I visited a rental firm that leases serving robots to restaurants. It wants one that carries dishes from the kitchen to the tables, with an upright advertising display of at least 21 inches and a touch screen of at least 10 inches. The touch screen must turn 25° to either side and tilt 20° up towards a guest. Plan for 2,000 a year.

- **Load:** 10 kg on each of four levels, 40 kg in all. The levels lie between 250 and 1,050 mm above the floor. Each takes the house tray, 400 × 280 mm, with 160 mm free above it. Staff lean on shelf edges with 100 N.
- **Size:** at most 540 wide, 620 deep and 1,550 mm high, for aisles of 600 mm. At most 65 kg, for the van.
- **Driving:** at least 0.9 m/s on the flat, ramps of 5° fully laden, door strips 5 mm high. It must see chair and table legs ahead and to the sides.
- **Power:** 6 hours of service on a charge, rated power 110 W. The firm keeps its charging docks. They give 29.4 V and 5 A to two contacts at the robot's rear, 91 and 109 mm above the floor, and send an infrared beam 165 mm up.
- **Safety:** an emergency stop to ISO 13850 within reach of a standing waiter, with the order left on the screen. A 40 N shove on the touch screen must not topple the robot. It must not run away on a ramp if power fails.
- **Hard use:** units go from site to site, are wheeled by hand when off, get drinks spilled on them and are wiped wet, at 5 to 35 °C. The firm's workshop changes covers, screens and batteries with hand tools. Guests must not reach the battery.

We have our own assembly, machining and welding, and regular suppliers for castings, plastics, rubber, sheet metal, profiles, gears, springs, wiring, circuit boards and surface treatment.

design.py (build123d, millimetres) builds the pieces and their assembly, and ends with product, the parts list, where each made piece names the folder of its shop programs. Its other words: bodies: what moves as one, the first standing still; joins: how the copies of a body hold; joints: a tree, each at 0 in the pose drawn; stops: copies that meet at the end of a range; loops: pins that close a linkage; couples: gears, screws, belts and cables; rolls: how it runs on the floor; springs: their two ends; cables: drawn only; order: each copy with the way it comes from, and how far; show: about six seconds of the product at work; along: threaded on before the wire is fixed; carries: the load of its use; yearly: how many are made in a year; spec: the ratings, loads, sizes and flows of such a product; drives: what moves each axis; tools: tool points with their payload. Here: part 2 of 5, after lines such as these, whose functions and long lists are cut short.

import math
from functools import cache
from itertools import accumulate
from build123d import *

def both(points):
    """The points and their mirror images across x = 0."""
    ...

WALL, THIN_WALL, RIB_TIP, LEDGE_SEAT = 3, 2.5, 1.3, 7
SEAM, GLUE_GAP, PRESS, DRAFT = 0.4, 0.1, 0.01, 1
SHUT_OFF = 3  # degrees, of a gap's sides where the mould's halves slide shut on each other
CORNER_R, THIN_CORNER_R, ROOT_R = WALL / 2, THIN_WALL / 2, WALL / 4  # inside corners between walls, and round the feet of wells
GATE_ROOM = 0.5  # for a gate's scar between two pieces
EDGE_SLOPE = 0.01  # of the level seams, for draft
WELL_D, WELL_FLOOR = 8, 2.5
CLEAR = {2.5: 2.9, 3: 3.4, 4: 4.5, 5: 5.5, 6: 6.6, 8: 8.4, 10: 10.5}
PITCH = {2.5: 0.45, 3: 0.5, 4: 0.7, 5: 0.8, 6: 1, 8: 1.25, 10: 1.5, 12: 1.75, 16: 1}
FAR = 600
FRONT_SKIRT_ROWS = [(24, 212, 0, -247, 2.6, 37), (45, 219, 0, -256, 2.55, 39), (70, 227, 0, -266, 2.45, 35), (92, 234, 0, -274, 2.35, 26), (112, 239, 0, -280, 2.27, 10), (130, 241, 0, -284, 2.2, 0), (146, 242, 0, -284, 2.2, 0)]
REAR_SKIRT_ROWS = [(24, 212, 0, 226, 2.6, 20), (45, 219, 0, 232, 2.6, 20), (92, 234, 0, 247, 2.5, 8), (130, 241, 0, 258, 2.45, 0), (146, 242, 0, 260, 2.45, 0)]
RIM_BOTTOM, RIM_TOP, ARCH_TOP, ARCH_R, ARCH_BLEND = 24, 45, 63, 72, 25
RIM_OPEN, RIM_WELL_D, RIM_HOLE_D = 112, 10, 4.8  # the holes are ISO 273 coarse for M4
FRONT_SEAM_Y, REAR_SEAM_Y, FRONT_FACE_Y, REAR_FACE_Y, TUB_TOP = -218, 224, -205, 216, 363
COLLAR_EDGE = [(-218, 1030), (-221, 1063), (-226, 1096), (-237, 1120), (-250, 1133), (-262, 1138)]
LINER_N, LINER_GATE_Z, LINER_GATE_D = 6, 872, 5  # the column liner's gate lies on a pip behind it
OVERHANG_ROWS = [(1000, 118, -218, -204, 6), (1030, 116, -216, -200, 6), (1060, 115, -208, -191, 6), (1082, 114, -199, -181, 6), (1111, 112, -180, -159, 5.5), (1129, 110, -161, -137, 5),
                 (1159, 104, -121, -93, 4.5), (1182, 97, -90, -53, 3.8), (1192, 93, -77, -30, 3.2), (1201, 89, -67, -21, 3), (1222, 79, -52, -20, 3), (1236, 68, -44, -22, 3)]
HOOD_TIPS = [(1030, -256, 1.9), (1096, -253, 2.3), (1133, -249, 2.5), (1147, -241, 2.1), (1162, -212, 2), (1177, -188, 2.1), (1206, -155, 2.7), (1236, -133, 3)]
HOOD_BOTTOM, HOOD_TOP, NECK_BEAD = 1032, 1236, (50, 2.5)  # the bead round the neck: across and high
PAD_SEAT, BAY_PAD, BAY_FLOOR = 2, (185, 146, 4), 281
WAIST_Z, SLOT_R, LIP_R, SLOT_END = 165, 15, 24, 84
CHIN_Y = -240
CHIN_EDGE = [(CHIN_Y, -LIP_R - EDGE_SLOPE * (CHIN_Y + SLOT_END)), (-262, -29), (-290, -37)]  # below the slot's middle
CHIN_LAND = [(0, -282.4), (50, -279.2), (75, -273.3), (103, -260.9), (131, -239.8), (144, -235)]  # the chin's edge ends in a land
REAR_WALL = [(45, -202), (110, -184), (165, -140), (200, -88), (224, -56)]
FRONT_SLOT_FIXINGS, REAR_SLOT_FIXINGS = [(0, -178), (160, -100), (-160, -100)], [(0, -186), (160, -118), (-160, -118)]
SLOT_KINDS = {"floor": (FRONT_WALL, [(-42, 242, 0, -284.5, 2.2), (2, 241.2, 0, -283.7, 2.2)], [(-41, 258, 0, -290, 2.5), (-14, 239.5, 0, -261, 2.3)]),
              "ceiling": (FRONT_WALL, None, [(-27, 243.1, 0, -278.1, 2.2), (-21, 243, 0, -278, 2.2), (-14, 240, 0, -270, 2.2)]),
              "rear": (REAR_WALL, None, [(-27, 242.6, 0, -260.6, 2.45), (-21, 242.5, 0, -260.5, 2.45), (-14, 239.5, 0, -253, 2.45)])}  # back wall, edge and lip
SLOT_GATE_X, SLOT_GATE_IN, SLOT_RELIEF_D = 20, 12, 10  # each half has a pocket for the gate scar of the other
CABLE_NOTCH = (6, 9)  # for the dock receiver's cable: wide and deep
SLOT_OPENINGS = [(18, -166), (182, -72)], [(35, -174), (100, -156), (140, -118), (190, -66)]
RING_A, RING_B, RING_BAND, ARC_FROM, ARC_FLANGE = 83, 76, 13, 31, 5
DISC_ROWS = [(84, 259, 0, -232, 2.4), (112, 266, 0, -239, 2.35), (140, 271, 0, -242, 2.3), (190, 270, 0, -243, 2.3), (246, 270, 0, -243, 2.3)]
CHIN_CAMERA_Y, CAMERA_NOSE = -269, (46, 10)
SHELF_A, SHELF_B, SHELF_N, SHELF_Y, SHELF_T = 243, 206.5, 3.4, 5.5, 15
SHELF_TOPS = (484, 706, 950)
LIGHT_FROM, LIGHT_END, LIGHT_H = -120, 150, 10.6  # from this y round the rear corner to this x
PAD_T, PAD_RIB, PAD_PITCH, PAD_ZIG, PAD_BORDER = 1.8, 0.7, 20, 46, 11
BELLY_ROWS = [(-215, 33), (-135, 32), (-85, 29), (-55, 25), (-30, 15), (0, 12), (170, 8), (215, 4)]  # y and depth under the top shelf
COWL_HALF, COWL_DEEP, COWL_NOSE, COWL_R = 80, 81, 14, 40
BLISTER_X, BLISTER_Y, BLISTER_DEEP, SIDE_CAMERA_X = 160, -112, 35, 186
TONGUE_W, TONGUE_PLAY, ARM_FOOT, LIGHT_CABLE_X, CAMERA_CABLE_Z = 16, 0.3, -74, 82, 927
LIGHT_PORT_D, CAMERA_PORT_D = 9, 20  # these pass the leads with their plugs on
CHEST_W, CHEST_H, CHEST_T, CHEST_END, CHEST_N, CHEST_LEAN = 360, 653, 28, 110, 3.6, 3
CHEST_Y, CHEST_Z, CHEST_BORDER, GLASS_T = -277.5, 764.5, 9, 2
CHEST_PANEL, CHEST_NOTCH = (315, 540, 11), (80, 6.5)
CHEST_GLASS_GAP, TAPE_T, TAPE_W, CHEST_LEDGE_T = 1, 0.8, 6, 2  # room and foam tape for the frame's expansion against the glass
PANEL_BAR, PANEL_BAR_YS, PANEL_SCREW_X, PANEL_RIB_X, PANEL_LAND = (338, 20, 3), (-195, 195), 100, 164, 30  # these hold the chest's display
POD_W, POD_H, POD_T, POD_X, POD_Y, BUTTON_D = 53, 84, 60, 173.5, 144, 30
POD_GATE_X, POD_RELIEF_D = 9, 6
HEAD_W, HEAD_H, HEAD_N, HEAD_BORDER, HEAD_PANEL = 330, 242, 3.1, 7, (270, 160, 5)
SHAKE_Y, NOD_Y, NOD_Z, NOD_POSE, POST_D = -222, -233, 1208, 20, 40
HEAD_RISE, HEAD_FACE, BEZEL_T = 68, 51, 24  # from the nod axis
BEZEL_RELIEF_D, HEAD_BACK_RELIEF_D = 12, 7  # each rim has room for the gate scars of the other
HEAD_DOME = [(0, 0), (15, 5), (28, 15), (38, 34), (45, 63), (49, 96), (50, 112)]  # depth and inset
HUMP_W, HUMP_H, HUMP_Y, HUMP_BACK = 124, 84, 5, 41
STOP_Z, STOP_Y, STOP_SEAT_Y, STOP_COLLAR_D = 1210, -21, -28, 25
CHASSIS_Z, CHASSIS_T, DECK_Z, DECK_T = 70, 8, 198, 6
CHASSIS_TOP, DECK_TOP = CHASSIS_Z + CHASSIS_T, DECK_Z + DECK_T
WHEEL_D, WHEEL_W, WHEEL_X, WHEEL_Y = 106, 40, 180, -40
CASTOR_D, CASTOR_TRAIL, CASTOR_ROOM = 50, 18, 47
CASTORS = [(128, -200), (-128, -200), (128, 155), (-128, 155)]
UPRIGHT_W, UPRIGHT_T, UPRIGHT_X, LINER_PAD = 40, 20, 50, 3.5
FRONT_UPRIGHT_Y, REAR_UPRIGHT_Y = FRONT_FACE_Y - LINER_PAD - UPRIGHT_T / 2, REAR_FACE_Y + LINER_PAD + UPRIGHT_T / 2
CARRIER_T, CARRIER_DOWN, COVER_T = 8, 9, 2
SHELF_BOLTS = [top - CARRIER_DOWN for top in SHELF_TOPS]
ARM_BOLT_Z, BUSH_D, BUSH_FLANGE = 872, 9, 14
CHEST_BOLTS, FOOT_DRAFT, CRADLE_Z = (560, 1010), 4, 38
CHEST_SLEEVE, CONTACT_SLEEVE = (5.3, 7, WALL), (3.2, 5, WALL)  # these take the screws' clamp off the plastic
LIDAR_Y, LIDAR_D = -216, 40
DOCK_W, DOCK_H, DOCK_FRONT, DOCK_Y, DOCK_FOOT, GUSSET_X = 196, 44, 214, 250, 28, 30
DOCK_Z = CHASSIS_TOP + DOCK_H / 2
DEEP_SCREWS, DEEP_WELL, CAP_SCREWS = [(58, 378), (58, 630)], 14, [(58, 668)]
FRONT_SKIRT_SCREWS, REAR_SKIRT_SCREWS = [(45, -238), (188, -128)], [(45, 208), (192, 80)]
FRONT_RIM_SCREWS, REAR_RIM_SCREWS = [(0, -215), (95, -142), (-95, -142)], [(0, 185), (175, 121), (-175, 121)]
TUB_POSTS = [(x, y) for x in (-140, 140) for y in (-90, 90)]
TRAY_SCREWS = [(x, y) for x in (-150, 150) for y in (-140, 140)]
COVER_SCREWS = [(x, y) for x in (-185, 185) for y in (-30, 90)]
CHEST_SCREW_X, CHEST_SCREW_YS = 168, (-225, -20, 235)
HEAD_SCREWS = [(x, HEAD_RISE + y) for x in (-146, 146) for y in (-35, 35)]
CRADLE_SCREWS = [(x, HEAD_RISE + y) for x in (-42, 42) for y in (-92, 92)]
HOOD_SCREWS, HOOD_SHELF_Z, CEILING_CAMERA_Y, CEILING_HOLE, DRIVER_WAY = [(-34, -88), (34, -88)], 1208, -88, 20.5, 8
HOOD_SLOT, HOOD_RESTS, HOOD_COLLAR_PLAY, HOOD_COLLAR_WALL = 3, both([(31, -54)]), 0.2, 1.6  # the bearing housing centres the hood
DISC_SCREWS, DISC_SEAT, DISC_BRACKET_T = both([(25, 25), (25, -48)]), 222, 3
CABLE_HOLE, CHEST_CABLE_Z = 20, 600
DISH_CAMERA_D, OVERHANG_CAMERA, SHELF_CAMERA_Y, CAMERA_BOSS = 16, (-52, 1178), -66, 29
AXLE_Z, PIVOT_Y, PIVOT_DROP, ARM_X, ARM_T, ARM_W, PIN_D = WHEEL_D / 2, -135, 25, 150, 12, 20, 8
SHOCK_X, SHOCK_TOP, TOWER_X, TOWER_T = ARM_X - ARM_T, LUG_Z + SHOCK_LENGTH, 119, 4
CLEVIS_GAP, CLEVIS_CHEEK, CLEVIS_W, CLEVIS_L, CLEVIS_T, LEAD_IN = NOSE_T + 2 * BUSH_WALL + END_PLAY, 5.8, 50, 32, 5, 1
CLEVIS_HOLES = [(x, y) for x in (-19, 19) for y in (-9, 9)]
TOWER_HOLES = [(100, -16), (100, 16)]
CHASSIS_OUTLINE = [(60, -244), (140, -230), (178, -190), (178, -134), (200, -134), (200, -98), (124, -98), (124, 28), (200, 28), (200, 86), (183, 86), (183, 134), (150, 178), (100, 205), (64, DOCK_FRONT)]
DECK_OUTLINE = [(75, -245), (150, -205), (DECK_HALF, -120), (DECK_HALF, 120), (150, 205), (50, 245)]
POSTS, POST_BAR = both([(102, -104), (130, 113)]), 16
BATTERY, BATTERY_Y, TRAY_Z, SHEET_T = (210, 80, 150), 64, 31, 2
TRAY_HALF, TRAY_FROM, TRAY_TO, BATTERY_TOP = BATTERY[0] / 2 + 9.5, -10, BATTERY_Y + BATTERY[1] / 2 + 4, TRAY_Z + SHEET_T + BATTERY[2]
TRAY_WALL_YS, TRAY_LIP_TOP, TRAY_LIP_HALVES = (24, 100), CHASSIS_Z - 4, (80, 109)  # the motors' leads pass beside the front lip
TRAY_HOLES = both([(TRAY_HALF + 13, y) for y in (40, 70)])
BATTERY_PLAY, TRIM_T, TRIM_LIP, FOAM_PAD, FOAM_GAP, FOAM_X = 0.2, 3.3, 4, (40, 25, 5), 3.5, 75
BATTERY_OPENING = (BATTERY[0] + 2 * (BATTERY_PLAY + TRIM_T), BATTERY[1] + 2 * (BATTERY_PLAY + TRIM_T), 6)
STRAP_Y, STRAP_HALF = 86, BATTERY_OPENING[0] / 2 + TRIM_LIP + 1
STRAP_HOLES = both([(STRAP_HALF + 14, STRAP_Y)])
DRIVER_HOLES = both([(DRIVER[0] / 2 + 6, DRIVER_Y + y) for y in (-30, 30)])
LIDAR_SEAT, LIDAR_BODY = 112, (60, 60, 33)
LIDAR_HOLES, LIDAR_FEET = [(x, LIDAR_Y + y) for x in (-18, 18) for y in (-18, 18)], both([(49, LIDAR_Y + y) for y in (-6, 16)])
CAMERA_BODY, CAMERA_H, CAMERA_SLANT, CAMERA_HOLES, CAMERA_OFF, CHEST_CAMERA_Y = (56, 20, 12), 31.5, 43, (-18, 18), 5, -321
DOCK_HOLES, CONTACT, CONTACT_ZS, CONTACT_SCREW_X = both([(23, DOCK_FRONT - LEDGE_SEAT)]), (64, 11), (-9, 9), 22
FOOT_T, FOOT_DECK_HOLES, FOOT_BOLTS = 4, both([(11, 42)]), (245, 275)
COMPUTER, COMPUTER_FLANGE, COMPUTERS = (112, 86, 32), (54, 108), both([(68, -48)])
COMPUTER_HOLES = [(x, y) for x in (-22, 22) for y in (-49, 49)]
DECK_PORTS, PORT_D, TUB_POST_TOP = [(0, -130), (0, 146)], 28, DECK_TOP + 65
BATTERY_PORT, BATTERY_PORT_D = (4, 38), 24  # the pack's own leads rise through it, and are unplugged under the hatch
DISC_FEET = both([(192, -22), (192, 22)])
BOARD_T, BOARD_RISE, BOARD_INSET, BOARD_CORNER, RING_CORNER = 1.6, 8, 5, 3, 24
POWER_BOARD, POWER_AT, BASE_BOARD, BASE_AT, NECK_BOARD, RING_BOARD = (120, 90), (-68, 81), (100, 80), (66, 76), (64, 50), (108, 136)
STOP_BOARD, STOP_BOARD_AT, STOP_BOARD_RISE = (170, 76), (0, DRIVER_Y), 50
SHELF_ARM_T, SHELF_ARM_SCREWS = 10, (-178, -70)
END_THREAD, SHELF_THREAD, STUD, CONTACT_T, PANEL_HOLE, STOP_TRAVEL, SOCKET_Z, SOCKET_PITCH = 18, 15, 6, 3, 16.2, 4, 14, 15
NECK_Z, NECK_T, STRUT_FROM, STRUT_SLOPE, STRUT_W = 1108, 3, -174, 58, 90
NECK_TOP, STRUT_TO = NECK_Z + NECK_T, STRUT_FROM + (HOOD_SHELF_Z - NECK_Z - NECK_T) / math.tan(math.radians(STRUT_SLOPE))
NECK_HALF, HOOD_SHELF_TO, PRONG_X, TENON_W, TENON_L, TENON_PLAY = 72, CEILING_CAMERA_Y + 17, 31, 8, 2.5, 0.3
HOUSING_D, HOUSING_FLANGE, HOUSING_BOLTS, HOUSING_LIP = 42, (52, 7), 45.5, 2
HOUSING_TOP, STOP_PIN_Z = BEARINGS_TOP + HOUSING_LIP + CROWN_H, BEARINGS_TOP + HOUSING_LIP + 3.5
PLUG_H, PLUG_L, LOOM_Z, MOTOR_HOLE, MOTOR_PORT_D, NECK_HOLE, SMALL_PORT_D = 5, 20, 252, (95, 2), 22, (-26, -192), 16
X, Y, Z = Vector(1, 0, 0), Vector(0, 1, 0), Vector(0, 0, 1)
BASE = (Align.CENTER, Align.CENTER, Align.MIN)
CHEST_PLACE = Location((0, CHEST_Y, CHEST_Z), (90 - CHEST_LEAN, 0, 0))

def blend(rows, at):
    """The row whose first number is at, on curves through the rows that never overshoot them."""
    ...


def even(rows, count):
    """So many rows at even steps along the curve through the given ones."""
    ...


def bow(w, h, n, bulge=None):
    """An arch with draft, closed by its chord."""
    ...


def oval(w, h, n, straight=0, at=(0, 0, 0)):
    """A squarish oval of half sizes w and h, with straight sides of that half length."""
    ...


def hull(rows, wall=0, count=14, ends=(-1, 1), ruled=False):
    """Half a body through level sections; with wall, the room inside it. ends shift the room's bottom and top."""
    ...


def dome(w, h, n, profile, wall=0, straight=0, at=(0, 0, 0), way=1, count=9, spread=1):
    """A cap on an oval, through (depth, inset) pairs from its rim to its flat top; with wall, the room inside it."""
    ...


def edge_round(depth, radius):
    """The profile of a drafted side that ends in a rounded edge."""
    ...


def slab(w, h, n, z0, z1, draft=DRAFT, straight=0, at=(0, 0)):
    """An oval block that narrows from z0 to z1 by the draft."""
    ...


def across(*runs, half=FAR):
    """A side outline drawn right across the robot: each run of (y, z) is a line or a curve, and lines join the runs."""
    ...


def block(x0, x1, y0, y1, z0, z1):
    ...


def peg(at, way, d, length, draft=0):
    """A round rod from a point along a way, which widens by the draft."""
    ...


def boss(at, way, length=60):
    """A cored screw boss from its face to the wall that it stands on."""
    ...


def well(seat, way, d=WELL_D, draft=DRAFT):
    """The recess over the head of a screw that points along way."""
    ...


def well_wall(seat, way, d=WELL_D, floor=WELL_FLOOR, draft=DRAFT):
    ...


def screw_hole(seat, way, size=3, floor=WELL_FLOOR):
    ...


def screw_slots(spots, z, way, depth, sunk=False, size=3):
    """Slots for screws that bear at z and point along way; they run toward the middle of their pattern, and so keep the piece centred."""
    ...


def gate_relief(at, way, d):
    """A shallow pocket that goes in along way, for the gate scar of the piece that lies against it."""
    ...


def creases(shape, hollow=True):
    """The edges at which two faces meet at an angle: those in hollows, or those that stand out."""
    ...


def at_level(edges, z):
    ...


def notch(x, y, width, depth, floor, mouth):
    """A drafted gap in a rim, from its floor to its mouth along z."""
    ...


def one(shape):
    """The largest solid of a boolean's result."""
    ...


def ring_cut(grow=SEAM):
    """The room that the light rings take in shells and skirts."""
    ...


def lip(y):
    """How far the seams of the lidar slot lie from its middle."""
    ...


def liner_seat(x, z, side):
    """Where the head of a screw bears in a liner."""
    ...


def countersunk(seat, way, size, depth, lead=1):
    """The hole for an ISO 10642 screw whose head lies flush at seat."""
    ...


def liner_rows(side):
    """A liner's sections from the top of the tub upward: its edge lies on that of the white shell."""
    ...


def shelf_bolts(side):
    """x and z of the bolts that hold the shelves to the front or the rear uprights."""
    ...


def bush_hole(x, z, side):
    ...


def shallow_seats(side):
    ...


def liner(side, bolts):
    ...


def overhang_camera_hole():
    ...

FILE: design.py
def column_liner_moulding():
    with BuildPart() as column:
        add(liner(-1, shelf_bolts(-1)))
        cables = both([(LIGHT_CABLE_X, z) for z in SHELF_BOLTS]) + [(0, CAMERA_CABLE_Z)]
        add([peg((x, FRONT_FACE_Y + 1, z), -Y, LIGHT_PORT_D if x else CAMERA_PORT_D, 6) for x, z in cables], mode=Mode.SUBTRACT)  # shelf cables
        add(peg((0, STOP_Y + 5, STOP_Z), -Y, STOP_COLLAR_D + 1, 25), mode=Mode.SUBTRACT)  # it goes on over the stop button
        add(peg((0, FRONT_SEAM_Y, LINER_GATE_Z), Y, LINER_GATE_D, FRONT_FACE_Y - FRONT_SEAM_Y - 1, DRAFT / 2))
    return column.part


def make_column_liner():
    with BuildPart() as column:
        add(column_liner_moulding())
        add(overhang_camera_hole(), mode=Mode.SUBTRACT)
        add([peg((x, y, HOOD_SHELF_Z - 60), Z, DRIVER_WAY, 26) for x, y in HOOD_SCREWS], mode=Mode.SUBTRACT)  # for the driver, under the hood's screws
    return column.part


def post_liner_moulding():
    with BuildPart() as post:
        add(liner(1, shelf_bolts(1)[1:]))
        add([peg(seat, Y, WELL_D, WELL_FLOOR).cut(screw_hole(seat, Y)) for seat in shallow_seats(1)])
        for seat in (liner_seat(x, z, 1) for x, z in both(DEEP_SCREWS)):  # these wells reach past the liner's edge
            add(well_wall(seat, Y) & block(-FAR, FAR, blend(liner_rows(1), seat.Z)[3] + WALL / 2, FAR, 0, 2 * FAR))
            add([well(seat, Y), screw_hole(seat, Y)], mode=Mode.SUBTRACT)
    return post.part


def make_post_liner():
    with BuildPart() as post:
        add(post_liner_moulding())
        add(bush_hole(*shelf_bolts(1)[0], 1), mode=Mode.SUBTRACT)
    return post.part


def hood_rows():
    heights = sorted({row[0] for row in HOOD_TIPS} | {1060, 1111, 1190, 1220})
    return [(z, blend(OVERHANG_ROWS, z)[1], blend(OVERHANG_ROWS, z)[2] - 2 * SEAM, *blend(HOOD_TIPS, z)[1:]) for z in heights]


@cache
def hood_body(wall=0):
    return hull(hood_rows(), wall, 24, (-1, -wall))


def hood_outline():
    edge = [(y + SEAM / 2, z + SEAM) for y, z in COLLAR_EDGE]
    return across(edge, [(-FAR, edge[-1][1]), (-FAR, 1300)], [(0, 1300), (0, edge[0][1])]).cut(block(-FAR, FAR, -FAR, FAR, 0, HOOD_BOTTOM + 8))


def neck_bead():
    """The raised ring in which the neck post stands."""
    d, rise = NECK_BEAD
    return one(hood_body().moved(Pos(0, 0, rise)) & peg((0, SHAKE_Y, COLLAR_EDGE[-1][1]), Z, d, 50, -2 * DRAFT))


def hood_bore(way):
    """The hole for the neck post, which is narrowest at the top of the bearing housing."""
    return peg((0, SHAKE_Y, HOUSING_TOP - 2 * LEAD_IN), Z * way, HOUSING_D + HOOD_COLLAR_PLAY, 60, DRAFT / 2)


def hood_collar():
    """It goes over the bearing housing and stands on its flange."""
    return one(peg((0, SHAKE_Y, NECK_TOP + HOUSING_FLANGE[1]), Z, HOUSING_D + 3 * HOOD_COLLAR_PLAY + 2 * HOOD_COLLAR_WALL, 60, DRAFT / 2) & hood_body(WALL / 2))


def hood_rest(x, y):
    """A rib under the hood's rear edge, which lands on the neck bracket when a hand leans there."""
    ends = (HOOD_SHELF_Z + SEAM / 2, 10, RIB_TIP), (HOOD_TOP - 1, 14, RIB_TIP + 0.5)
    return Solid.make_loft([Pos(x, y, z) * Wire.make_rect(wide, thick) for z, wide, thick in ends], True)


def hood_moulding():
    with BuildPart() as room:
        add(hood_body(WALL))
        add([boss((x, y, HOOD_SHELF_Z), Z) for x, y in HOOD_SCREWS], mode=Mode.SUBTRACT)
    with BuildPart() as hood:
        add(hood_body())
        add(neck_bead())
        add(room.part, mode=Mode.SUBTRACT)
        add(hood_outline(), mode=Mode.INTERSECT)
        add(hood_collar())
        add([hood_rest(x, y) for x, y in HOOD_RESTS])
        add([hood_bore(1), hood_bore(-1)], mode=Mode.SUBTRACT)
    return hood.part


def make_hood():
    with BuildPart() as hood:
        add(hood_moulding())
        add(peg((0, CEILING_CAMERA_Y, HOOD_TOP + 1), -Z, CEILING_HOLE, 6), mode=Mode.SUBTRACT)  # ceiling camera
    return hood.part


# Skirts and rims

def skirt_body(side, wall=0):
    return hull(FRONT_SKIRT_ROWS if side < 0 else REAR_SKIRT_ROWS, wall, 13)


def wheel_arch():
    return peg((-FAR, 0, ARCH_TOP - ARCH_R), X, 2 * ARCH_R, 2 * FAR)


def arch_blend(side):
    """What the rim loses where the wheel arch runs out into its lower edge."""
    low, up = ARCH_TOP - ARCH_R, RIM_BOTTOM + ARCH_BLEND
    y = side * math.sqrt((ARCH_R + ARCH_BLEND) ** 2 - (up - low) ** 2)
    return one(across([(0, low)], [(y, up)], [(y, low)]).cut(peg((-FAR - 1, y, up), X, 2 * ARCH_BLEND, 2 * FAR + 2)))


def skirt_outline(side):
    chin = [(y, WAIST_Z + z - SEAM) for y, z in (CHIN_EDGE if side < 0 else [(FAR / 2, -lip(FAR / 2))])]
    outline = across([(side * SEAM / 2, RIM_TOP), (side * SEAM / 2, WAIST_Z - lip(0) - SEAM)], chin, [(side * FAR, chin[-1][1]), (side * FAR, RIM_TOP - EDGE_SLOPE * FAR)])
    return one(outline.cut(ring_cut(), wheel_arch()))


def ledge(x, y, side):
    """A rib under the chassis plate, from beside its screw to the skirt's wall."""
    outward, sections = 40 * (abs(x) > 100), []
    for along in (-LEDGE_SEAT, 120):
        more = (along - LEDGE_SEAT / 2) * math.tan(math.radians(0.6 * DRAFT))
        plane = Plane((x + math.copysign(outward / 2, x), y + side * along, CHASSIS_Z - WELL_FLOOR / 2), X, Y)
        sections.append(Wire.make_rect(2 * LEDGE_SEAT + outward + along / 25, WELL_FLOOR + 2 * more, plane))
    return Solid.make_loft(sections, True)


def dock_window(grow=0):
    with BuildPart() as window:
        with BuildSketch(Plane.XZ.offset(-200)):
            with Locations((0, DOCK_Z)):
                RectangleRounded(DOCK_W + 2 * grow, DOCK_H + 2 * grow, 8 + grow)
        extrude(amount=-80)
    return window.part


def skirt_seats(side):
    return [Vector(x, y, CHASSIS_Z - WELL_FLOOR) for x, y in both(FRONT_SKIRT_SCREWS if side < 0 else REAR_SKIRT_SCREWS)]


def skirt_room(side):
    with BuildPart() as room:
        add(skirt_body(side, WALL))
        add([ledge(seat.X, seat.Y, side) for seat in skirt_seats(side)], mode=Mode.SUBTRACT)
        roots = creases(room.part, False).filter_by_position(Axis.Z, CHASSIS_Z - 2 * WALL, CHASSIS_Z + WALL)
        fillet([edge for edge in roots if edge.length > 3 * LEDGE_SEAT], ROOT_R)
    return room.part


def skirt_moulding(side):
    with BuildPart() as shell:
        add(skirt_body(side))
        add(skirt_room(side), mode=Mode.SUBTRACT)
        add(skirt_outline(side), mode=Mode.INTERSECT)
        if side > 0:
            add(dock_window(1), mode=Mode.SUBTRACT)
    return shell.part


def skirt(side):
    with BuildPart() as shell:
        add(skirt_moulding(side))
        add([screw_hole(seat, Z, 4) for seat in skirt_seats(side)], mode=Mode.SUBTRACT)
    return shell.part


def make_front_skirt():
    return skirt(-1)


def make_rear_skirt():
    return skirt(1)


def rim_body(side, wall=0):
    rows = FRONT_SKIRT_ROWS if side < 0 else REAR_SKIRT_ROWS
    return hull([blend(rows, RIM_BOTTOM), blend(rows, RIM_TOP)], wall, ends=(-0.5, 0.5), ruled=True)


def over_rim(side):
    return Plane((0, 0, RIM_TOP - SEAM), X, Z + Y * side * EDGE_SLOPE) * block(-FAR, FAR, -FAR, FAR, 0, FAR)


def rim_seats(side):
    return [Vector(x, y, CHASSIS_Z - WELL_FLOOR) for x, y in (FRONT_RIM_SCREWS if side < 0 else REAR_RIM_SCREWS)]


def rim(side):
    floor, middle = RIM_BOTTOM + THIN_WALL, block(-FAR, FAR, side * RIM_OPEN, -side * FAR, 0, FAR)
    with BuildPart() as room:
        add(rim_body(side, WALL))
        add(block(-FAR, FAR, -FAR, FAR, 0, floor), mode=Mode.SUBTRACT)  # floor
        fillet(at_level(room.edges(), floor), CORNER_R)
        add(middle, mode=Mode.SUBTRACT)
    with BuildPart() as pan:
        add(rim_body(side))
        add(room.part, mode=Mode.SUBTRACT)
        add(one(rim_body(side, WALL) & middle), mode=Mode.SUBTRACT)
        add([wheel_arch(), arch_blend(side), over_rim(side)], mode=Mode.SUBTRACT)
        for seat in rim_seats(side):
            add(peg(seat + Z * WELL_FLOOR, -Z, RIM_WELL_D + 4, CHASSIS_Z - RIM_BOTTOM - 1, DRAFT))
            add([well(seat, Z, RIM_WELL_D), peg(seat - Z, Z, RIM_HOLE_D, WELL_FLOOR + 2)], mode=Mode.SUBTRACT)
        fillet(at_level(creases(pan.part).filter_by(GeomType.CIRCLE), floor), ROOT_R)
        add([peg((x, y, RIM_BOTTOM - 1), Z, 2 * CASTOR_ROOM, THIN_WALL + 2) for x, y in CASTORS if y * side > 0], mode=Mode.SUBTRACT)
    return pan.part


def make_front_rim():
    return rim(-1)


def make_rear_rim():
    return rim(1)


# Liners of the lidar slot: each is the lower half of a slot that opens toward -y, with the slot's middle at z = 0

def slot_core(corners, wall):
    """The wedge behind the slot's back wall."""
    with BuildPart() as core:
        with BuildSketch(Plane.XY.offset(-SLOT_R - 6)) as plan:
            Polygon(*corners, (corners[-1][0], -20), (-corners[-1][0], -20), *[(-x, y) for x, y in corners[::-1]], align=None)
            fillet(plan.vertices().filter_by_position(Axis.Y, -FAR, -60), 30)
            if wall:
                offset(amount=-wall, kind=Kind.INTERSECTION)
        extrude(amount=SLOT_R + 6 - wall, taper=1.5 * DRAFT)
    return core.part


def slot_void(radius):
    """A slot with a round end, right across the robot."""
    with BuildPart() as void:
        with BuildSketch(Plane.YZ):
            with Locations((-SLOT_END - FAR / 2, 0)):
                SlotCenterToCenter(FAR, 2 * radius)
        extrude(amount=FAR, both=True)
    return void.part


def slot_body(kind, wall=0):
    """With the whole wall, it is the room under the liner."""
    corners, edge, lip = SLOT_KINDS[kind]
    with BuildPart() as void:
        add(slot_void(SLOT_R + wall))
        add(slot_core(corners, wall), mode=Mode.SUBTRACT)
    rise = wall * math.tan(math.pi / 8)
    slope = [(z - rise, w - wall, 0, tip + wall, n) for z, w, _, tip, n in lip] + [(1, lip[-1][1] - wall - 0.3, 0, lip[-1][3] + wall + 0.3, lip[-1][4])]
    with BuildPart() as body:
        add(hull([(z, w, mid + wall, tip, n) for z, w, mid, tip, n in slope], ruled=True))
        add(void.part, mode=Mode.SUBTRACT)
        add(block(-FAR, FAR, -FAR, FAR, -wall, 9), mode=Mode.SUBTRACT)
        fillet(creases(body.part).filter_by_position(Axis.X, -corners[-1][0], corners[-1][0]), CORNER_R + wall / 2)
        if wall == WALL:
            for z in (-wall, -SLOT_R - wall):
                fillet(at_level(creases(body.part, False), z), CORNER_R)
        if edge:
            add(hull([(z, w - wall, 1 + wall, tip + wall, n) for z, w, _, tip, n in edge], ruled=True), mode=Mode.INTERSECT)
    return body.part


def slot_outline(kind):
    with BuildPart() as outline:
        add(slot_void(LIP_R))
        add(across([(-SLOT_END - 1, -lip(SLOT_END + 1)), (-FAR, -lip(FAR))], [(-FAR, -FAR), (-SLOT_END - 1, -FAR)], half=FAR + 1), mode=Mode.SUBTRACT)
        if kind == "floor":
            add(across([(CHIN_Y, 0)], CHIN_EDGE, [(-FAR, CHIN_EDGE[-1][1]), (-FAR, 0)]))
    return outline.part


def slot_opening(kind):
    """The opening in the flange, through which the frame passes."""
    corners = SLOT_OPENINGS[kind == "rear"]
    with BuildPart() as opening:
        with BuildSketch(Plane.XY.offset(-WALL - 2)):
            Polygon(*corners, (corners[-1][0], 0), (-corners[-1][0], 0), *[(-x, y) for x, y in corners[::-1]], align=None)
        extrude(amount=WALL + 4)
    return opening.part


def slot_gate(kind, side=1):
    """Where a half is gated, or on the other side, where the gate of its mate comes to lie."""
    return Vector(side * SLOT_GATE_X, SLOT_KINDS[kind][0][0][1] + SLOT_GATE_IN, 0)


def slot_liner(kind):
    with BuildPart() as half:
        add(slot_body(kind))
        add(slot_body(kind, WALL), mode=Mode.SUBTRACT)
        add(slot_outline(kind), mode=Mode.INTERSECT)
        add(slot_opening(kind), mode=Mode.SUBTRACT)
        add(gate_relief(slot_gate(kind, -1), -Z, SLOT_RELIEF_D), mode=Mode.SUBTRACT)
        add([screw_hole((x, y, -WALL), Z, 4, WALL) for x, y in (REAR_SLOT_FIXINGS if kind == "rear" else FRONT_SLOT_FIXINGS)], mode=Mode.SUBTRACT)
    return half.part


def chin_window():
    with BuildPart() as window:
        with BuildSketch(Plane.XY.offset(-45)):
            with Locations((0, CHIN_CAMERA_Y)):
                SlotOverall(CAMERA_NOSE[0] + 1, CAMERA_NOSE[1] + 1)
        extrude(amount=40)
    return window.part


def chin_land():
    """What comes off the chin's edge, where its wall would run out to nothing."""
    *curve, end = [Vector(x, y, CHIN_EDGE[-1][1]) for x, y in CHIN_LAND]
    curve = [Vector(-point.X, point.Y, point.Z) for point in curve[:0:-1]] + curve
    corners = [curve[-1], end, end - Y * 60, end - Y * 60 - X * 2 * end.X, end - X * 2 * end.X, curve[0]]
    plan = Face(Wire([Edge.make_spline(curve), *Wire.make_polygon(corners, False).edges()]))
    return Solid.extrude(plan, (Z + Y * math.tan(math.radians(DRAFT))) * LIP_R)


def make_slot_floor():
    with BuildPart() as floor:
        add(slot_liner("floor"))
        add(peg((0, LIDAR_Y, -SLOT_R + 1), -Z, LIDAR_D + 1, WALL + 2), mode=Mode.SUBTRACT)
        add([chin_window(), chin_land()], mode=Mode.SUBTRACT)
    return floor.part


def make_slot_ceiling():
    return slot_liner("ceiling")


def make_rear_slot_liner():
    with BuildPart() as half:
        add(slot_liner("rear"))
        add(block(-CABLE_NOTCH[0] / 2, CABLE_NOTCH[0] / 2, REAR_WALL[0][1] - 2, REAR_WALL[0][1] + 10, -CABLE_NOTCH[1], 1), mode=Mode.SUBTRACT)
    return half.part


# Light rings: the face looks toward -y, with the ring's middle on the y axis

@cache
def disc_body(wall=0):
    return hull([(z - WAIST_Z, *rest) for z, *rest in DISC_ROWS], wall, 9)


def ring_oval(less):
    return Solid.extrude(Face(Wire.make_ellipse(RING_A - less, RING_B - less, Plane.XZ.offset(200))), -Y * 60)


def disc_outline(grow=0):
    with BuildPart() as outline:
        add(ring_oval(-grow))
        add(block(-FAR, FAR, -FAR, 0, -ARC_FROM - grow, ARC_FROM + grow), mode=Mode.INTERSECT)
        add(ring_oval(RING_BAND - grow))
        with BuildSketch(Plane.XZ.offset(190)):
            with Locations((SLOT_END + 20, 0), (-SLOT_END - 20, 0)):
                SlotCenterToCenter(40, 2 * (LIP_R + SEAM - grow))
        extrude(amount=80, mode=Mode.SUBTRACT)
    return outline.part


def make_side_disc():
    with BuildPart() as room:
        add(disc_body(THIN_WALL))
        add([boss((x, -DISC_SEAT, z), -Y) for x, z in DISC_SCREWS], mode=Mode.SUBTRACT)
    with BuildPart() as disc:
        add(disc_body())
        add(room.part, mode=Mode.SUBTRACT)
        add(disc_outline(), mode=Mode.INTERSECT)
    return disc.part


def arc_outline(way, flange=0):
    with BuildPart() as outline:
        add(ring_oval(0))
        add(ring_oval(RING_BAND + flange - GATE_ROOM), mode=Mode.SUBTRACT)
        add(block(-FAR, FAR, -FAR, 0, way * (ARC_FROM + GATE_ROOM), way * FAR), mode=Mode.INTERSECT)
    return outline.part


def light_arc(way):
    with BuildPart() as step:
        add(ring_oval(RING_BAND - GATE_ROOM))
        add(disc_body(THIN_WALL + GLUE_GAP / 2), mode=Mode.SUBTRACT)
    with BuildPart() as arc:
        add(disc_body())
        add(disc_body(THIN_WALL + 1.5), mode=Mode.SUBTRACT)
        add(arc_outline(way, ARC_FLANGE), mode=Mode.INTERSECT)
        add(step.part, mode=Mode.SUBTRACT)  # the flange lies behind the disc
    return arc.part


def make_upper_light_arc():
    return light_arc(1)


def make_lower_light_arc():
    return light_arc(-1)


# Shelves: the rim's top is z = 0

def shelf_slab(less, z0, z1, draft=DRAFT):
    return slab(SHELF_A - less, SHELF_B - less, SHELF_N, z0, z1, draft)


def tray_room():
    with BuildPart() as room:
        add(shelf_slab(THIN_WALL, -SHELF_T - 1, -PAD_SEAT - WALL))
        fillet(at_level(room.edges(), -PAD_SEAT - WALL), THIN_CORNER_R)
    return room.part


def pad_recess():
    with BuildPart() as recess:
        add(shelf_slab(PAD_BORDER - SEAM, -PAD_SEAT, 1, -20))
        fillet(at_level(recess.edges(), -PAD_SEAT), ROOT_R)
    return recess.part


def light_span(z, less):
    """The plan of an edge light's room: it ends square to the shelf's edge."""
    return Wire.make_polygon([(x, y, z) for x, y in [(100, LIGHT_FROM + less), (FAR, LIGHT_FROM + less), (FAR, FAR), (LIGHT_END + less, FAR), (LIGHT_END + less, 0), (100, 0)]])


def light_windows():
    """The room of the edge lights in the tray's rim."""
    window = Solid.make_loft([light_span(LIGHT_H - SHELF_T, 0), light_span(-SHELF_T - 1, -(LIGHT_H + 1) * math.tan(math.radians(SHUT_OFF)))], True)
    return [window, window.mirror(Plane.YZ)]


def tray_notches(depth=16):
    """For the carrier's tongues and the lights' cables."""
    gaps = [*both([(UPRIGHT_X, -SHELF_B, TONGUE_W + 1), (LIGHT_CABLE_X, -SHELF_B, 6)]), (0, SHELF_B, TONGUE_W + 1)]
    return [notch(x, y, width, depth, -PAD_SEAT - WALL, -SHELF_T - 1) for x, y, width in gaps]


def make_shelf_tray():
    with BuildPart() as tray:
        add(dome(SHELF_A, SHELF_B, SHELF_N, edge_round(SHELF_T, 3), at=(0, 0, -SHELF_T), count=13))
        add(tray_room(), mode=Mode.SUBTRACT)
        add(pad_recess(), mode=Mode.SUBTRACT)
        add([one(window & edge_band(-2, 6, -SHELF_T - 2, 0)) for window in light_windows()], mode=Mode.SUBTRACT)
        add(tray_notches(), mode=Mode.SUBTRACT)
        add(screw_slots(TRAY_SCREWS, -PAD_SEAT, -Z, WALL, sunk=True), mode=Mode.SUBTRACT)
    return tray.part


def edge_band(outer, inner, z0, z1):
    return one(shelf_slab(outer, z0, z1, 0).cut(shelf_slab(inner, z0 - 1, z1 + 1, 0)))


def waisted(less, half, lean):
    """The shelf's outline with draft up and down from z = 0."""
    return Solid.make_loft([oval(SHELF_A - less - lean * abs(z) / half, SHELF_B - less - lean * abs(z) / half, SHELF_N, at=(0, 0, z)) for z in (-half, 0, half)], True)


def make_edge_diffuser():
    half = (LIGHT_H - GLUE_GAP) / 2
    with BuildPart() as diffuser:
        add(waisted(0, half, 0.1))
        add(waisted(THIN_WALL, half + 1, -0.1), mode=Mode.SUBTRACT)
        add(Solid.make_loft([light_span(z, SEAM + abs(z) / 50) for z in (-9, 0, 9)], True), mode=Mode.INTERSECT)
    return diffuser.part


def make_led_strip():
    with BuildPart() as strip:
        add(edge_band(THIN_WALL + GLUE_GAP / 2, THIN_WALL + 2, -3, 3))
        add(Solid.extrude(Face(light_span(-9, 4)), Z * 18), mode=Mode.INTERSECT)
    return strip.part


def make_shelf_cover():
    with BuildPart() as cover:
        add(shelf_slab(THIN_WALL + SEAM, 0, COVER_T))
        add(screw_slots(COVER_SCREWS, 0, Z, COVER_T, sunk=True), mode=Mode.SUBTRACT)
    return cover.part


def pad(w, h, n):
    with BuildPart() as ribs:
        with BuildSketch(Plane.XY.offset(PAD_T)):  # herringbone ribs
            zigzag = [(k * PAD_ZIG, k % 2 * PAD_ZIG) for k in range(-6, 7)]
            with GridLocations(0, PAD_PITCH, 1, 2 * round(h / PAD_PITCH) + 5):
                Polygon(*[(x, y - PAD_ZIG / 2 - 3) for x, y in zigzag], *[(x, y - PAD_ZIG / 2 + 3) for x, y in zigzag[::-1]], align=None)
            add(Face(oval(w - 9, h - 9, n)), mode=Mode.INTERSECT)
        extrude([face for face in ribs.pending_faces if face.area > 60], amount=PAD_RIB, dir=Z)
    with BuildPart() as mat:
        add(slab(w, h, n, 0, PAD_T, 10))
        add(ribs.part)
    return mat.part


def make_shelf_pad():
    return pad(SHELF_A - PAD_BORDER, SHELF_B - PAD_BORDER, SHELF_N)


def make_bay_pad():
    return pad(*BAY_PAD)


def belly_body(wall=0):
    """The housing under the top shelf; its rim is z = 0."""
    sections = [Plane((0, y, 1 + bool(wall)), X, Y) * bow(SHELF_A + 4 - 2 * wall, deep + 1 + bool(wall) - 1.05 * wall, 2.8) for y, deep in even(BELLY_ROWS, 22)]
    front, back = -SHELF_B - 5, -SHELF_B + COWL_NOSE - wall
    bend = [(back + 2 + (COWL_R + wall) * (1 - math.cos(a)), -BELLY_ROWS[0][1] + 3 - COWL_R + (COWL_R + wall) * math.sin(a)) for a in map(math.radians, (4, 25, 47, 70, 90))]
    with BuildPart() as cowl:
        add(across([(front, -2), (front, wall - COWL_DEEP)], [(back, wall - COWL_DEEP)], bend, [(bend[-1][0], -2)]))
        add(slab(COWL_HALF - wall, 130, 8, 0, -COWL_DEEP - 1, 8, at=(0, -SHELF_B)), mode=Mode.INTERSECT)
    with BuildPart() as body:
        add(Solid.make_loft(sections))
        add(cowl.part)
        for x in (BLISTER_X, -BLISTER_X):  # the side cameras' blisters
            add(slab(41 - 1.4 * wall, 52 - 1.4 * wall, 5, 21 - BLISTER_DEEP, wall - BLISTER_DEEP, 45, at=(x, BLISTER_Y)))
        add(peg((0, SHELF_CAMERA_Y, wall - CAMERA_BOSS), Z, 34 - 2 * wall, 15, 30))
        add(shelf_slab(wall, bool(wall) / 2, -COWL_DEEP - 2), mode=Mode.INTERSECT)
        fillet(creases(body.part), THIN_CORNER_R + wall)
        if wall == THIN_WALL:
            fillet([edge for edge in creases(body.part, False) if edge.length > SHELF_A and (edge @ 0.5).Z < 0], THIN_CORNER_R)
            for deep in (COWL_DEEP, BLISTER_DEEP):
                fillet(at_level(body.edges(), wall - deep), THIN_CORNER_R)
    return body.part


def belly_seats():
    return [Vector(x, y, COVER_T - WELL_FLOOR) for x, y in COVER_SCREWS]


def side_window(x):
    with BuildPart() as window:
        with BuildSketch(Plane.XY.offset(-BLISTER_DEEP - 1)):
            with Locations((x, BLISTER_Y)):
                SlotOverall(CAMERA_NOSE[0] + 1, CAMERA_NOSE[1] + 1, rotation=90)
        extrude(amount=22)
    return window.part


def housing_notches(reach=7):
    """Where the arms and the cameras' cables come out at the front."""
    gaps = [*both([(UPRIGHT_X, SHELF_ARM_T + 2, ARM_FOOT)]), (0, 14, CAMERA_CABLE_Z - SHELF_TOPS[2] + SHELF_T - 6)]
    return [notch(x, -SHELF_B + (7 - reach) / 2, width, 7 + reach, floor, 1) for x, width, floor in gaps]

def shelf_housing_moulding():
    with BuildPart() as housing:
        add(belly_body())
        add(belly_body(THIN_WALL), mode=Mode.SUBTRACT)
        for seat in belly_seats():
            add(peg(seat + Z * WELL_FLOOR, -Z, WELL_D + 4, COVER_T + 0.5, DRAFT))
            add(one(well_wall(seat, Z) & belly_body(THIN_WALL / 2)))
            add(well(seat, Z), mode=Mode.SUBTRACT)
        fillet(creases(housing.part).filter_by_position(Axis.Y, COVER_SCREWS[0][1] - WELL_D, FAR), ROOT_R)
        add(screw_slots(COVER_SCREWS, belly_seats()[0].Z, Z, WELL_FLOOR), mode=Mode.SUBTRACT)
        add(housing_notches(), mode=Mode.SUBTRACT)
        add([side_window(x) for x in (SIDE_CAMERA_X, -SIDE_CAMERA_X)], mode=Mode.SUBTRACT)
    return housing.part


def make_shelf_housing():
    with BuildPart() as housing:
        add(shelf_housing_moulding())
        add(peg((0, SHELF_CAMERA_Y, -CAMERA_BOSS - 2), Z, DISH_CAMERA_D, 8), mode=Mode.SUBTRACT)
    return housing.part


# Chest: the glass's face is z = 0, y runs up it

CHEST_OUTLINE = dict(w=CHEST_W / 2, h=CHEST_H / 2, n=CHEST_N, straight=CHEST_H / 2 - CHEST_END)
CHEST_SCREWS, POD_SCREWS = both([(CHEST_SCREW_X, y) for y in CHEST_SCREW_YS]), both([(CHEST_SCREW_X, POD_Y)])
PANEL_SCREWS, PANEL_BAR_Z = both([(PANEL_SCREW_X, y) for y in PANEL_BAR_YS]), -GLASS_T - CHEST_PANEL[2] - PANEL_BAR[2]
CHEST_CAMERA_SPOTS = [(x, CHEST_CAMERA_Y + CAMERA_H - CAMERA_BODY[2] / 2) for x in CAMERA_HOLES]


def chest_half(way, wall=0):
    return dome(profile=edge_round(CHEST_T / 2, 7 if way > 0 else 9), wall=wall, at=(0, 0, -CHEST_T / 2), way=way, count=11, **CHEST_OUTLINE)


def chest_glass(grow, z0, z1):
    return slab(CHEST_W / 2 - CHEST_BORDER + grow, CHEST_H / 2 - CHEST_BORDER + grow, CHEST_N, z0, z1, 0, CHEST_H / 2 - CHEST_END)


def panel_rib(x, y):
    """A rib behind the frame's ledge, on which the end of a panel bar slides."""
    ends = [(-GLASS_T - TAPE_T - 1, 0.3), (-GLASS_T - CHEST_PANEL[2], 0)]
    return Solid.make_loft([Pos(x, y, z) * Wire.make_rect(RIB_TIP + more, PANEL_BAR[1] + more) for z, more in ends], True)


def make_chest_frame():
    ledge_z = -GLASS_T - TAPE_T
    with BuildPart() as room:
        add(chest_half(1, THIN_WALL))
        add(chest_glass(THIN_WALL, ledge_z - CHEST_LEDGE_T, 1), mode=Mode.SUBTRACT)
    with BuildPart() as frame:
        add(chest_half(1))
        add(room.part, mode=Mode.SUBTRACT)
        add([boss((x, y, WALL - CHEST_T), Z, CHEST_T - WALL + ledge_z - 1) for x, y in CHEST_SCREWS])
        add([panel_rib(x, y) for x, y in both([(PANEL_RIB_X, y) for y in PANEL_BAR_YS])])
        add(chest_glass(SEAM, ledge_z, 1), mode=Mode.SUBTRACT)
        with BuildSketch():
            Rectangle(CHEST_PANEL[0] + 2, CHEST_PANEL[1] + 2)
            with Locations(*both([(PANEL_SCREW_X, -CHEST_PANEL[1] / 2 - 1)])):  # lands that bear the display's weight
                Rectangle(PANEL_LAND, 2, mode=Mode.SUBTRACT)
        extrude(amount=-8, mode=Mode.SUBTRACT)
        add(chest_notch(), mode=Mode.SUBTRACT)
    return frame.part


def chest_notch():
    """Where the chest's camera looks down."""
    with BuildPart() as gap:
        with BuildSketch(Plane.XY.offset(1)):
            with Locations((0, -CHEST_H / 2)):
                Trapezoid(CHEST_NOTCH[0] + 20, 2 * CHEST_NOTCH[1], 40)
        extrude(amount=-CHEST_T / 2 - 2, taper=SHUT_OFF)
    return gap.part


def chest_feet():
    """Where the heads of the four bolts bear, and the way that the bolts point."""
    back = CHEST_PLACE.inverse()
    seats = [(back * Pos(x, FRONT_UPRIGHT_Y - UPRIGHT_T / 2 - WALL, z)).position for x, z in both([(UPRIGHT_X, z) for z in CHEST_BOLTS])]
    return seats, Vector(0, math.sin(math.radians(CHEST_LEAN)), -math.cos(math.radians(CHEST_LEAN)))


def chest_cable_hole():
    return peg((0, CHEST_CABLE_Z - CHEST_Z, -CHEST_T - 1), Z, CABLE_HOLE, WALL + 2)


def button_ways():
    """Gaps in the rim for the guest buttons' cables."""
    floor, more = -CHEST_T / 2 - 4, 8 * math.tan(math.radians(SHUT_OFF))
    return across([(POD_Y + 12, floor), (POD_Y + 16, floor)], [(POD_Y + 16 + more, floor + 8), (POD_Y + 12 - more, floor + 8)])


def camera_way(depth=12):
    """The gap in the rim for the camera's nose."""
    return notch(0, 6 - CHEST_H / 2 - depth / 2, CAMERA_NOSE[0] + 2, depth, -CHEST_T / 2 - 2, 1 - CHEST_T / 2)


def chest_back_moulding():
    seats, way = chest_feet()
    with BuildPart() as room:
        add(chest_half(-1, WALL))
        fillet(at_level(room.edges(), WALL - CHEST_T), CORNER_R)
    with BuildPart() as back:
        add(chest_half(-1))
        add(room.part, mode=Mode.SUBTRACT)
        for seat in seats:  # feet
            add(one(peg(seat + way * WALL, -way, 17, 60, FOOT_DRAFT) & block(-FAR, FAR, -FAR, FAR, -FAR, 1 - CHEST_T)))
            add([well(seat, way, 12, FOOT_DRAFT), peg(seat - way, way, CHEST_SLEEVE[1] + GLUE_GAP, WALL + 2)], mode=Mode.SUBTRACT)
        fillet(at_level(creases(back.part), -CHEST_T), CORNER_R)
        add([screw_hole((x, y, -CHEST_T), Z, 3, WALL) for x, y in CHEST_SCREWS + POD_SCREWS], mode=Mode.SUBTRACT)
        add([countersunk((x, y, -CHEST_T), Z, 3, WALL) for x, y in CHEST_CAMERA_SPOTS], mode=Mode.SUBTRACT)
        add([button_ways(), camera_way()], mode=Mode.SUBTRACT)
    return back.part


def make_chest_back():
    with BuildPart() as back:
        add(chest_back_moulding())
        add(chest_cable_hole(), mode=Mode.SUBTRACT)
    return back.part


def make_chest_glass():
    return chest_glass(SEAM - CHEST_GLASS_GAP, -GLASS_T, 0)


def make_chest_tape():
    with BuildPart() as tape:
        add(chest_glass(-CHEST_GLASS_GAP, -GLASS_T - TAPE_T, -GLASS_T))
        add(chest_glass(-CHEST_GLASS_GAP - TAPE_W, -CHEST_T, 0), mode=Mode.SUBTRACT)
        Box(CHEST_PANEL[0] + 2, CHEST_PANEL[1] + 2, CHEST_T, mode=Mode.SUBTRACT)
    return tape.part


def make_panel_bar():
    """Screwed across the display's back, it reaches behind the frame and draws the glass onto its tape."""
    with BuildPart() as bar:
        with BuildSketch():
            RectangleRounded(*PANEL_BAR[:2], 3)
            with Locations(*both([(PANEL_SCREW_X, 0)])):
                Circle(CLEAR[4] / 2, mode=Mode.SUBTRACT)
        extrude(amount=PANEL_BAR[2])
    return bar.part


def pod_body(wall=0):
    profile = [(POD_T / 2 * math.sin(a) ** 0.7, 0.3 * math.sin(a) + (POD_W / 2 - 8) * (1 - math.cos(a) ** 0.75)) for a in map(math.radians, (0, 12, 28, 45, 60, 75, 86))]
    return dome(POD_W / 2, POD_H / 2, 2.7, profile, wall, count=11)


def pod_notch():
    """The room of the chest's edge in a pod."""
    edge = CHEST_W / 2 - POD_X + SEAM
    return Solid.make_loft([Pos(edge - 50 + more, 0, z) * Wire.make_rect(100, 200) for z, more in ((-1, (CHEST_T / 2 + 1) * math.tan(math.radians(SHUT_OFF))), (CHEST_T / 2 + GLUE_GAP, 0))])


def button_hole():
    return peg((POD_W / 4 + 2, 0, 0), X, BUTTON_D + 2 * GLUE_GAP, POD_W)


def pod_relief():
    return gate_relief((POD_GATE_X, THIN_WALL - POD_H / 2, 0), Z, POD_RELIEF_D)


def pod_half():
    with BuildPart() as half:
        add(pod_body())
        add(pod_body(THIN_WALL), mode=Mode.SUBTRACT)
        add(pod_notch(), mode=Mode.SUBTRACT)
        add(button_hole(), mode=Mode.SUBTRACT)
        add(pod_relief(), mode=Mode.SUBTRACT)
    return half.part


def make_pod_front():
    return pod_half()


def make_pod_back():
    with BuildPart() as half:
        add(pod_half())
        add(one(boss((CHEST_SCREW_X - POD_X, 0, CHEST_T / 2), Z) & pod_body(THIN_WALL / 2)))
    return half.part


# Head: the nod axis is x, the face looks along z, y runs up it

HEAD_SEAM = HEAD_FACE - BEZEL_T


def bezel_body(wall=0):
    return dome(HEAD_W / 2, HEAD_H / 2, HEAD_N, edge_round(BEZEL_T, 6), wall, at=(0, HEAD_RISE, HEAD_SEAM), count=15)


def head_glass(grow, z0, z1):
    return slab(HEAD_W / 2 - HEAD_BORDER + grow, HEAD_H / 2 - HEAD_BORDER + grow, HEAD_N, z0, z1, 0, at=(0, HEAD_RISE))


def bezel_relief():
    return gate_relief((0, HEAD_RISE + HEAD_H / 2 - 1, HEAD_SEAM), Z, BEZEL_RELIEF_D)


def head_back_reliefs():
    return [gate_relief(at, -Z, HEAD_BACK_RELIEF_D) for at in both([(HEAD_W / 2 - 1, HEAD_RISE, HEAD_SEAM)])]


def make_head_bezel():
    ledge_z = HEAD_FACE - GLASS_T - GLUE_GAP
    with BuildPart() as room:
        add(bezel_body(THIN_WALL))
        add(head_glass(THIN_WALL - 1, ledge_z - THIN_WALL, HEAD_FACE + 1), mode=Mode.SUBTRACT)
    with BuildPart() as bezel:
        add(bezel_body())
        add(room.part, mode=Mode.SUBTRACT)
        add([boss((x, y, HEAD_SEAM), Z, ledge_z - 1 - HEAD_SEAM) for x, y in HEAD_SCREWS])
        add([boss((x, y, CRADLE_Z), Z, ledge_z - 1 - CRADLE_Z) for x, y in CRADLE_SCREWS])
        add(head_glass(SEAM, ledge_z, HEAD_FACE + 1), mode=Mode.SUBTRACT)
        add(bezel_relief(), mode=Mode.SUBTRACT)
        with BuildSketch(Plane.XY.offset(HEAD_FACE)):
            with Locations((0, HEAD_RISE)):
                Rectangle(HEAD_PANEL[0] + 2, HEAD_PANEL[1] + 2)
        extrude(amount=-8, mode=Mode.SUBTRACT)
    return bezel.part


def head_back_body(wall=0):
    hump = [(0, 0), (14, 2), (28, 8), (40, 20), (46, 32)]
    with BuildPart() as body:
        add(dome(HEAD_W / 2, HEAD_H / 2, HEAD_N, HEAD_DOME, wall, at=(0, HEAD_RISE, HEAD_SEAM), way=-1, count=13, spread=1.15))
        add(dome(HUMP_W / 2, HUMP_H / 2, 2.5, hump, wall, at=(0, HUMP_Y, hump[-1][0] - HUMP_BACK), way=-1))
        fillet(creases(body.part), THIN_CORNER_R + wall)
    return body.part


def neck_notch():
    """Where the neck post enters the head."""
    with BuildPart() as gap:
        with BuildSketch(Plane.XY.offset(HEAD_SEAM + 1)):
            with Locations((0, -44)):
                RectangleRounded(POST_D + 4, 80, 10)
        extrude(amount=-80, taper=-DRAFT)
    return gap.part


def head_seats():
    return [Vector(x, y, HEAD_SEAM - WELL_FLOOR) for x, y in HEAD_SCREWS]


def make_head_back():
    with BuildPart() as room:
        add(head_back_body(THIN_WALL))
        fillet(at_level(room.edges(), THIN_WALL - HUMP_BACK), THIN_CORNER_R)
        add([well_wall(seat, Z) for seat in head_seats()], mode=Mode.SUBTRACT)
    with BuildPart() as back:
        add(head_back_body())
        add(room.part, mode=Mode.SUBTRACT)
        add([well(seat, Z) for seat in head_seats()], mode=Mode.SUBTRACT)
        fillet(creases(back.part), ROOT_R)
        add([screw_hole(seat, Z) for seat in head_seats()], mode=Mode.SUBTRACT)
        add(neck_notch(), mode=Mode.SUBTRACT)
        add(head_back_reliefs(), mode=Mode.SUBTRACT)
    return back.part


def make_head_glass():
    return head_glass(0, HEAD_FACE - GLASS_T, HEAD_FACE)


# Frame

def mirrored(half):
    """A closed outline from its half on +x."""
    return [*half, *[(-x, y) for x, y in half[::-1]]]


def sheet_profile(points, t, radius):
    """The section of a bent strip along its middle line; radius is that inside the bends."""
    with BuildSketch() as section:
        with BuildLine():
            FilletPolyline(*points, radius=radius + t / 2)
        trace(line_width=t)
    return section.sketch.clean()


def round_holes(spots, d):
    with BuildSketch() as holes:
        with Locations(*spots):
            Circle(d / 2)
    return holes.sketch


def make_chassis_plate():
    clevises = both([(ARM_X + x, PIVOT_Y + y) for x, y in CLEVIS_HOLES])
    towers = both([(x, WHEEL_Y + y) for x, y in TOWER_HOLES])
    covers = both(FRONT_SKIRT_SCREWS + REAR_SKIRT_SCREWS) + FRONT_RIM_SCREWS + REAR_RIM_SCREWS
    with BuildPart() as plate:
        with BuildSketch(Plane.XY.offset(CHASSIS_Z)) as plan:
            Polygon(*mirrored(CHASSIS_OUTLINE), align=None)
            fillet(plan.vertices(), 5)
            with Locations((0, BATTERY_Y)):
                RectangleRounded(*BATTERY_OPENING, mode=Mode.SUBTRACT)
            add(round_holes(CASTORS, CLEAR[10]), mode=Mode.SUBTRACT)
            add(round_holes(POSTS, CLEAR[6]), mode=Mode.SUBTRACT)
            add(round_holes(clevises + towers, 5), mode=Mode.SUBTRACT)
            add(round_holes(covers + TRAY_HOLES + STRAP_HOLES + DRIVER_HOLES + LIDAR_FEET + DOCK_HOLES, 4), mode=Mode.SUBTRACT)
            add(round_holes(STOP_BOARD_SPOTS, 3), mode=Mode.SUBTRACT)
            add(round_holes(both([MOTOR_HOLE]), MOTOR_PORT_D), mode=Mode.SUBTRACT)  # the motors' leads
        extrude(amount=CHASSIS_T)
    return plate.part


def board_holes(size, at=(0, 0)):
    return [(at[0] + i * (size[0] / 2 - BOARD_INSET), at[1] + j * (size[1] / 2 - BOARD_INSET)) for i in (-1, 1) for j in (-1, 1)]


UPRIGHTS = [(UPRIGHT_X, FRONT_UPRIGHT_Y), (-UPRIGHT_X, FRONT_UPRIGHT_Y), (0, REAR_UPRIGHT_Y)]
FOOT_SPOTS = [(x + u, y - math.copysign(UPRIGHT_T / 2 + v, y)) for x, y in UPRIGHTS for u, v in FOOT_DECK_HOLES]
SLOT_SPOTS = FRONT_SLOT_FIXINGS + [(x, -y) for x, y in REAR_SLOT_FIXINGS]
COMPUTER_SPOTS = [(x + u, y + v) for x, y in COMPUTERS for u, v in COMPUTER_HOLES]
BOARD_SPOTS = board_holes(POWER_BOARD, POWER_AT) + board_holes(BASE_BOARD, BASE_AT)
STOP_BOARD_SPOTS = board_holes(STOP_BOARD, STOP_BOARD_AT)


def make_deck():
    with BuildPart() as deck:
        with BuildSketch(Plane.XY.offset(DECK_Z)) as plan:
            Polygon(*mirrored(DECK_OUTLINE), align=None)
            fillet(plan.vertices(), 20)
            add(round_holes(DECK_PORTS, PORT_D), mode=Mode.SUBTRACT)
            add(round_holes([BATTERY_PORT], BATTERY_PORT_D), mode=Mode.SUBTRACT)
            add(round_holes(POSTS + UPRIGHTS, CLEAR[6]), mode=Mode.SUBTRACT)
            add(round_holes(FOOT_SPOTS, 5), mode=Mode.SUBTRACT)
            add(round_holes(SLOT_SPOTS + COMPUTER_SPOTS + TUB_POSTS + DISC_FEET, 4), mode=Mode.SUBTRACT)
            add(round_holes(BOARD_SPOTS, 3), mode=Mode.SUBTRACT)
        extrude(amount=DECK_T)
    return deck.part


def tapped(at, way, size, depth):
    """A blind tapped hole: the thread at its major diameter, and the drilled end beyond it."""
    at, core = Vector(at), size - PITCH[size]
    point = Solid.make_cone(core / 2, 0, 0.3 * core, Plane(at + way * (depth + 3 * PITCH[size]), z_dir=way))
    return one(peg(at, way, size, depth).fuse(peg(at, way, core, depth + 3 * PITCH[size]), point))


def make_post():
    length = DECK_Z - CHASSIS_TOP
    with BuildPart() as post:
        Cylinder(POST_BAR / 2, length, align=BASE)
        add([tapped((0, 0, 0), Z, 6, END_THREAD), tapped((0, 0, length), -Z, 6, END_THREAD)], mode=Mode.SUBTRACT)
    return post.part


def upright_section():
    with BuildSketch() as section:
        RectangleRounded(UPRIGHT_W, UPRIGHT_T, 1.5)
        with GridLocations(22, 0, 2, 1):
            RectangleRounded(12, UPRIGHT_T - 6, 2, mode=Mode.SUBTRACT)
    return section.sketch


UPRIGHT_TOPS = NECK_Z, SHELF_BOLTS[1] + 10  # front and rear


def upright(top, through, threads, ends):
    with BuildPart() as bar:
        extrude(upright_section(), amount=top - DECK_TOP)
        for heights, d in ((through, CLEAR[5]), (threads, 5)):
            add([peg((0, -UPRIGHT_T, z - DECK_TOP), Y, d, 2 * UPRIGHT_T) for z in heights], mode=Mode.SUBTRACT)
        add([tapped((0, 0, 0), Z, 6, END_THREAD), tapped((0, 0, top - DECK_TOP), -Z, 6, END_THREAD)][:ends], mode=Mode.SUBTRACT)
    return bar.part


def make_front_upright():
    return upright(UPRIGHT_TOPS[0], [*SHELF_BOLTS, ARM_BOLT_Z], FOOT_BOLTS + CHEST_BOLTS, 2)


def make_rear_upright():
    return upright(UPRIGHT_TOPS[1], SHELF_BOLTS[:2], FOOT_BOLTS, 1)


def hat(half, top, foot):
    """The middle line of a bridge that stands on the chassis plate; half and top are inside."""
    x, low, high = half + SHEET_T / 2, CHASSIS_TOP + SHEET_T / 2, top + SHEET_T / 2
    return mirrored([(foot, low), (x, low), (x, high)])


# Middle lines of the bent strips
FOOT_LINE = [(FOOT_T / 2, FOOT_BOLTS[1] + 10 - DECK_TOP), (FOOT_T / 2, FOOT_T / 2), (56, FOOT_T / 2)]
TRAY_RIM, TRAY_FLOOR = CHASSIS_Z - SHEET_T / 2, TRAY_Z + SHEET_T / 2
TRAY_LINE = mirrored([(TRAY_HOLES[0][0] + 8, TRAY_RIM), (TRAY_HALF, TRAY_RIM), (TRAY_HALF, TRAY_FLOOR)])[::-1]
LIP_LINE = [(TRAY_FROM, TRAY_LIP_TOP), (TRAY_FROM, TRAY_FLOOR), (TRAY_TO, TRAY_FLOOR), (TRAY_TO, TRAY_LIP_TOP)]
STRAP_LINE, BRIDGE_LINE = hat(STRAP_HALF, BATTERY_TOP + FOAM_GAP, STRAP_HOLES[0][0] + 9), hat(33, LIDAR_SEAT - SHEET_T, LIDAR_FEET[0][0] + 8)
DISC_BRACKET_X, DISC_BRACKET_Z = DISC_SEAT - BOARD_T - DISC_BRACKET_T / 2, DECK_TOP + DISC_BRACKET_T / 2
DISC_LINE = [(DISC_FEET[0][0] - 14, DISC_BRACKET_Z), (DISC_BRACKET_X, DISC_BRACKET_Z), (DISC_BRACKET_X, WAIST_Z + DISC_SCREWS[-1][1] - 7)]
TOWER_LINE = [(TOWER_HOLES[0][0] - 14, CHASSIS_TOP + TOWER_T / 2), (TOWER_X - TOWER_T / 2, CHASSIS_TOP + TOWER_T / 2), (TOWER_X - TOWER_T / 2, SHOCK_TOP + 9)]
NECK_LINE = [(SHAKE_Y, NECK_Z + NECK_T / 2), (STRUT_FROM, NECK_Z + NECK_T / 2), (STRUT_TO, HOOD_SHELF_Z - NECK_T / 2), (HOOD_SHELF_TO, HOOD_SHELF_Z - NECK_T / 2)]
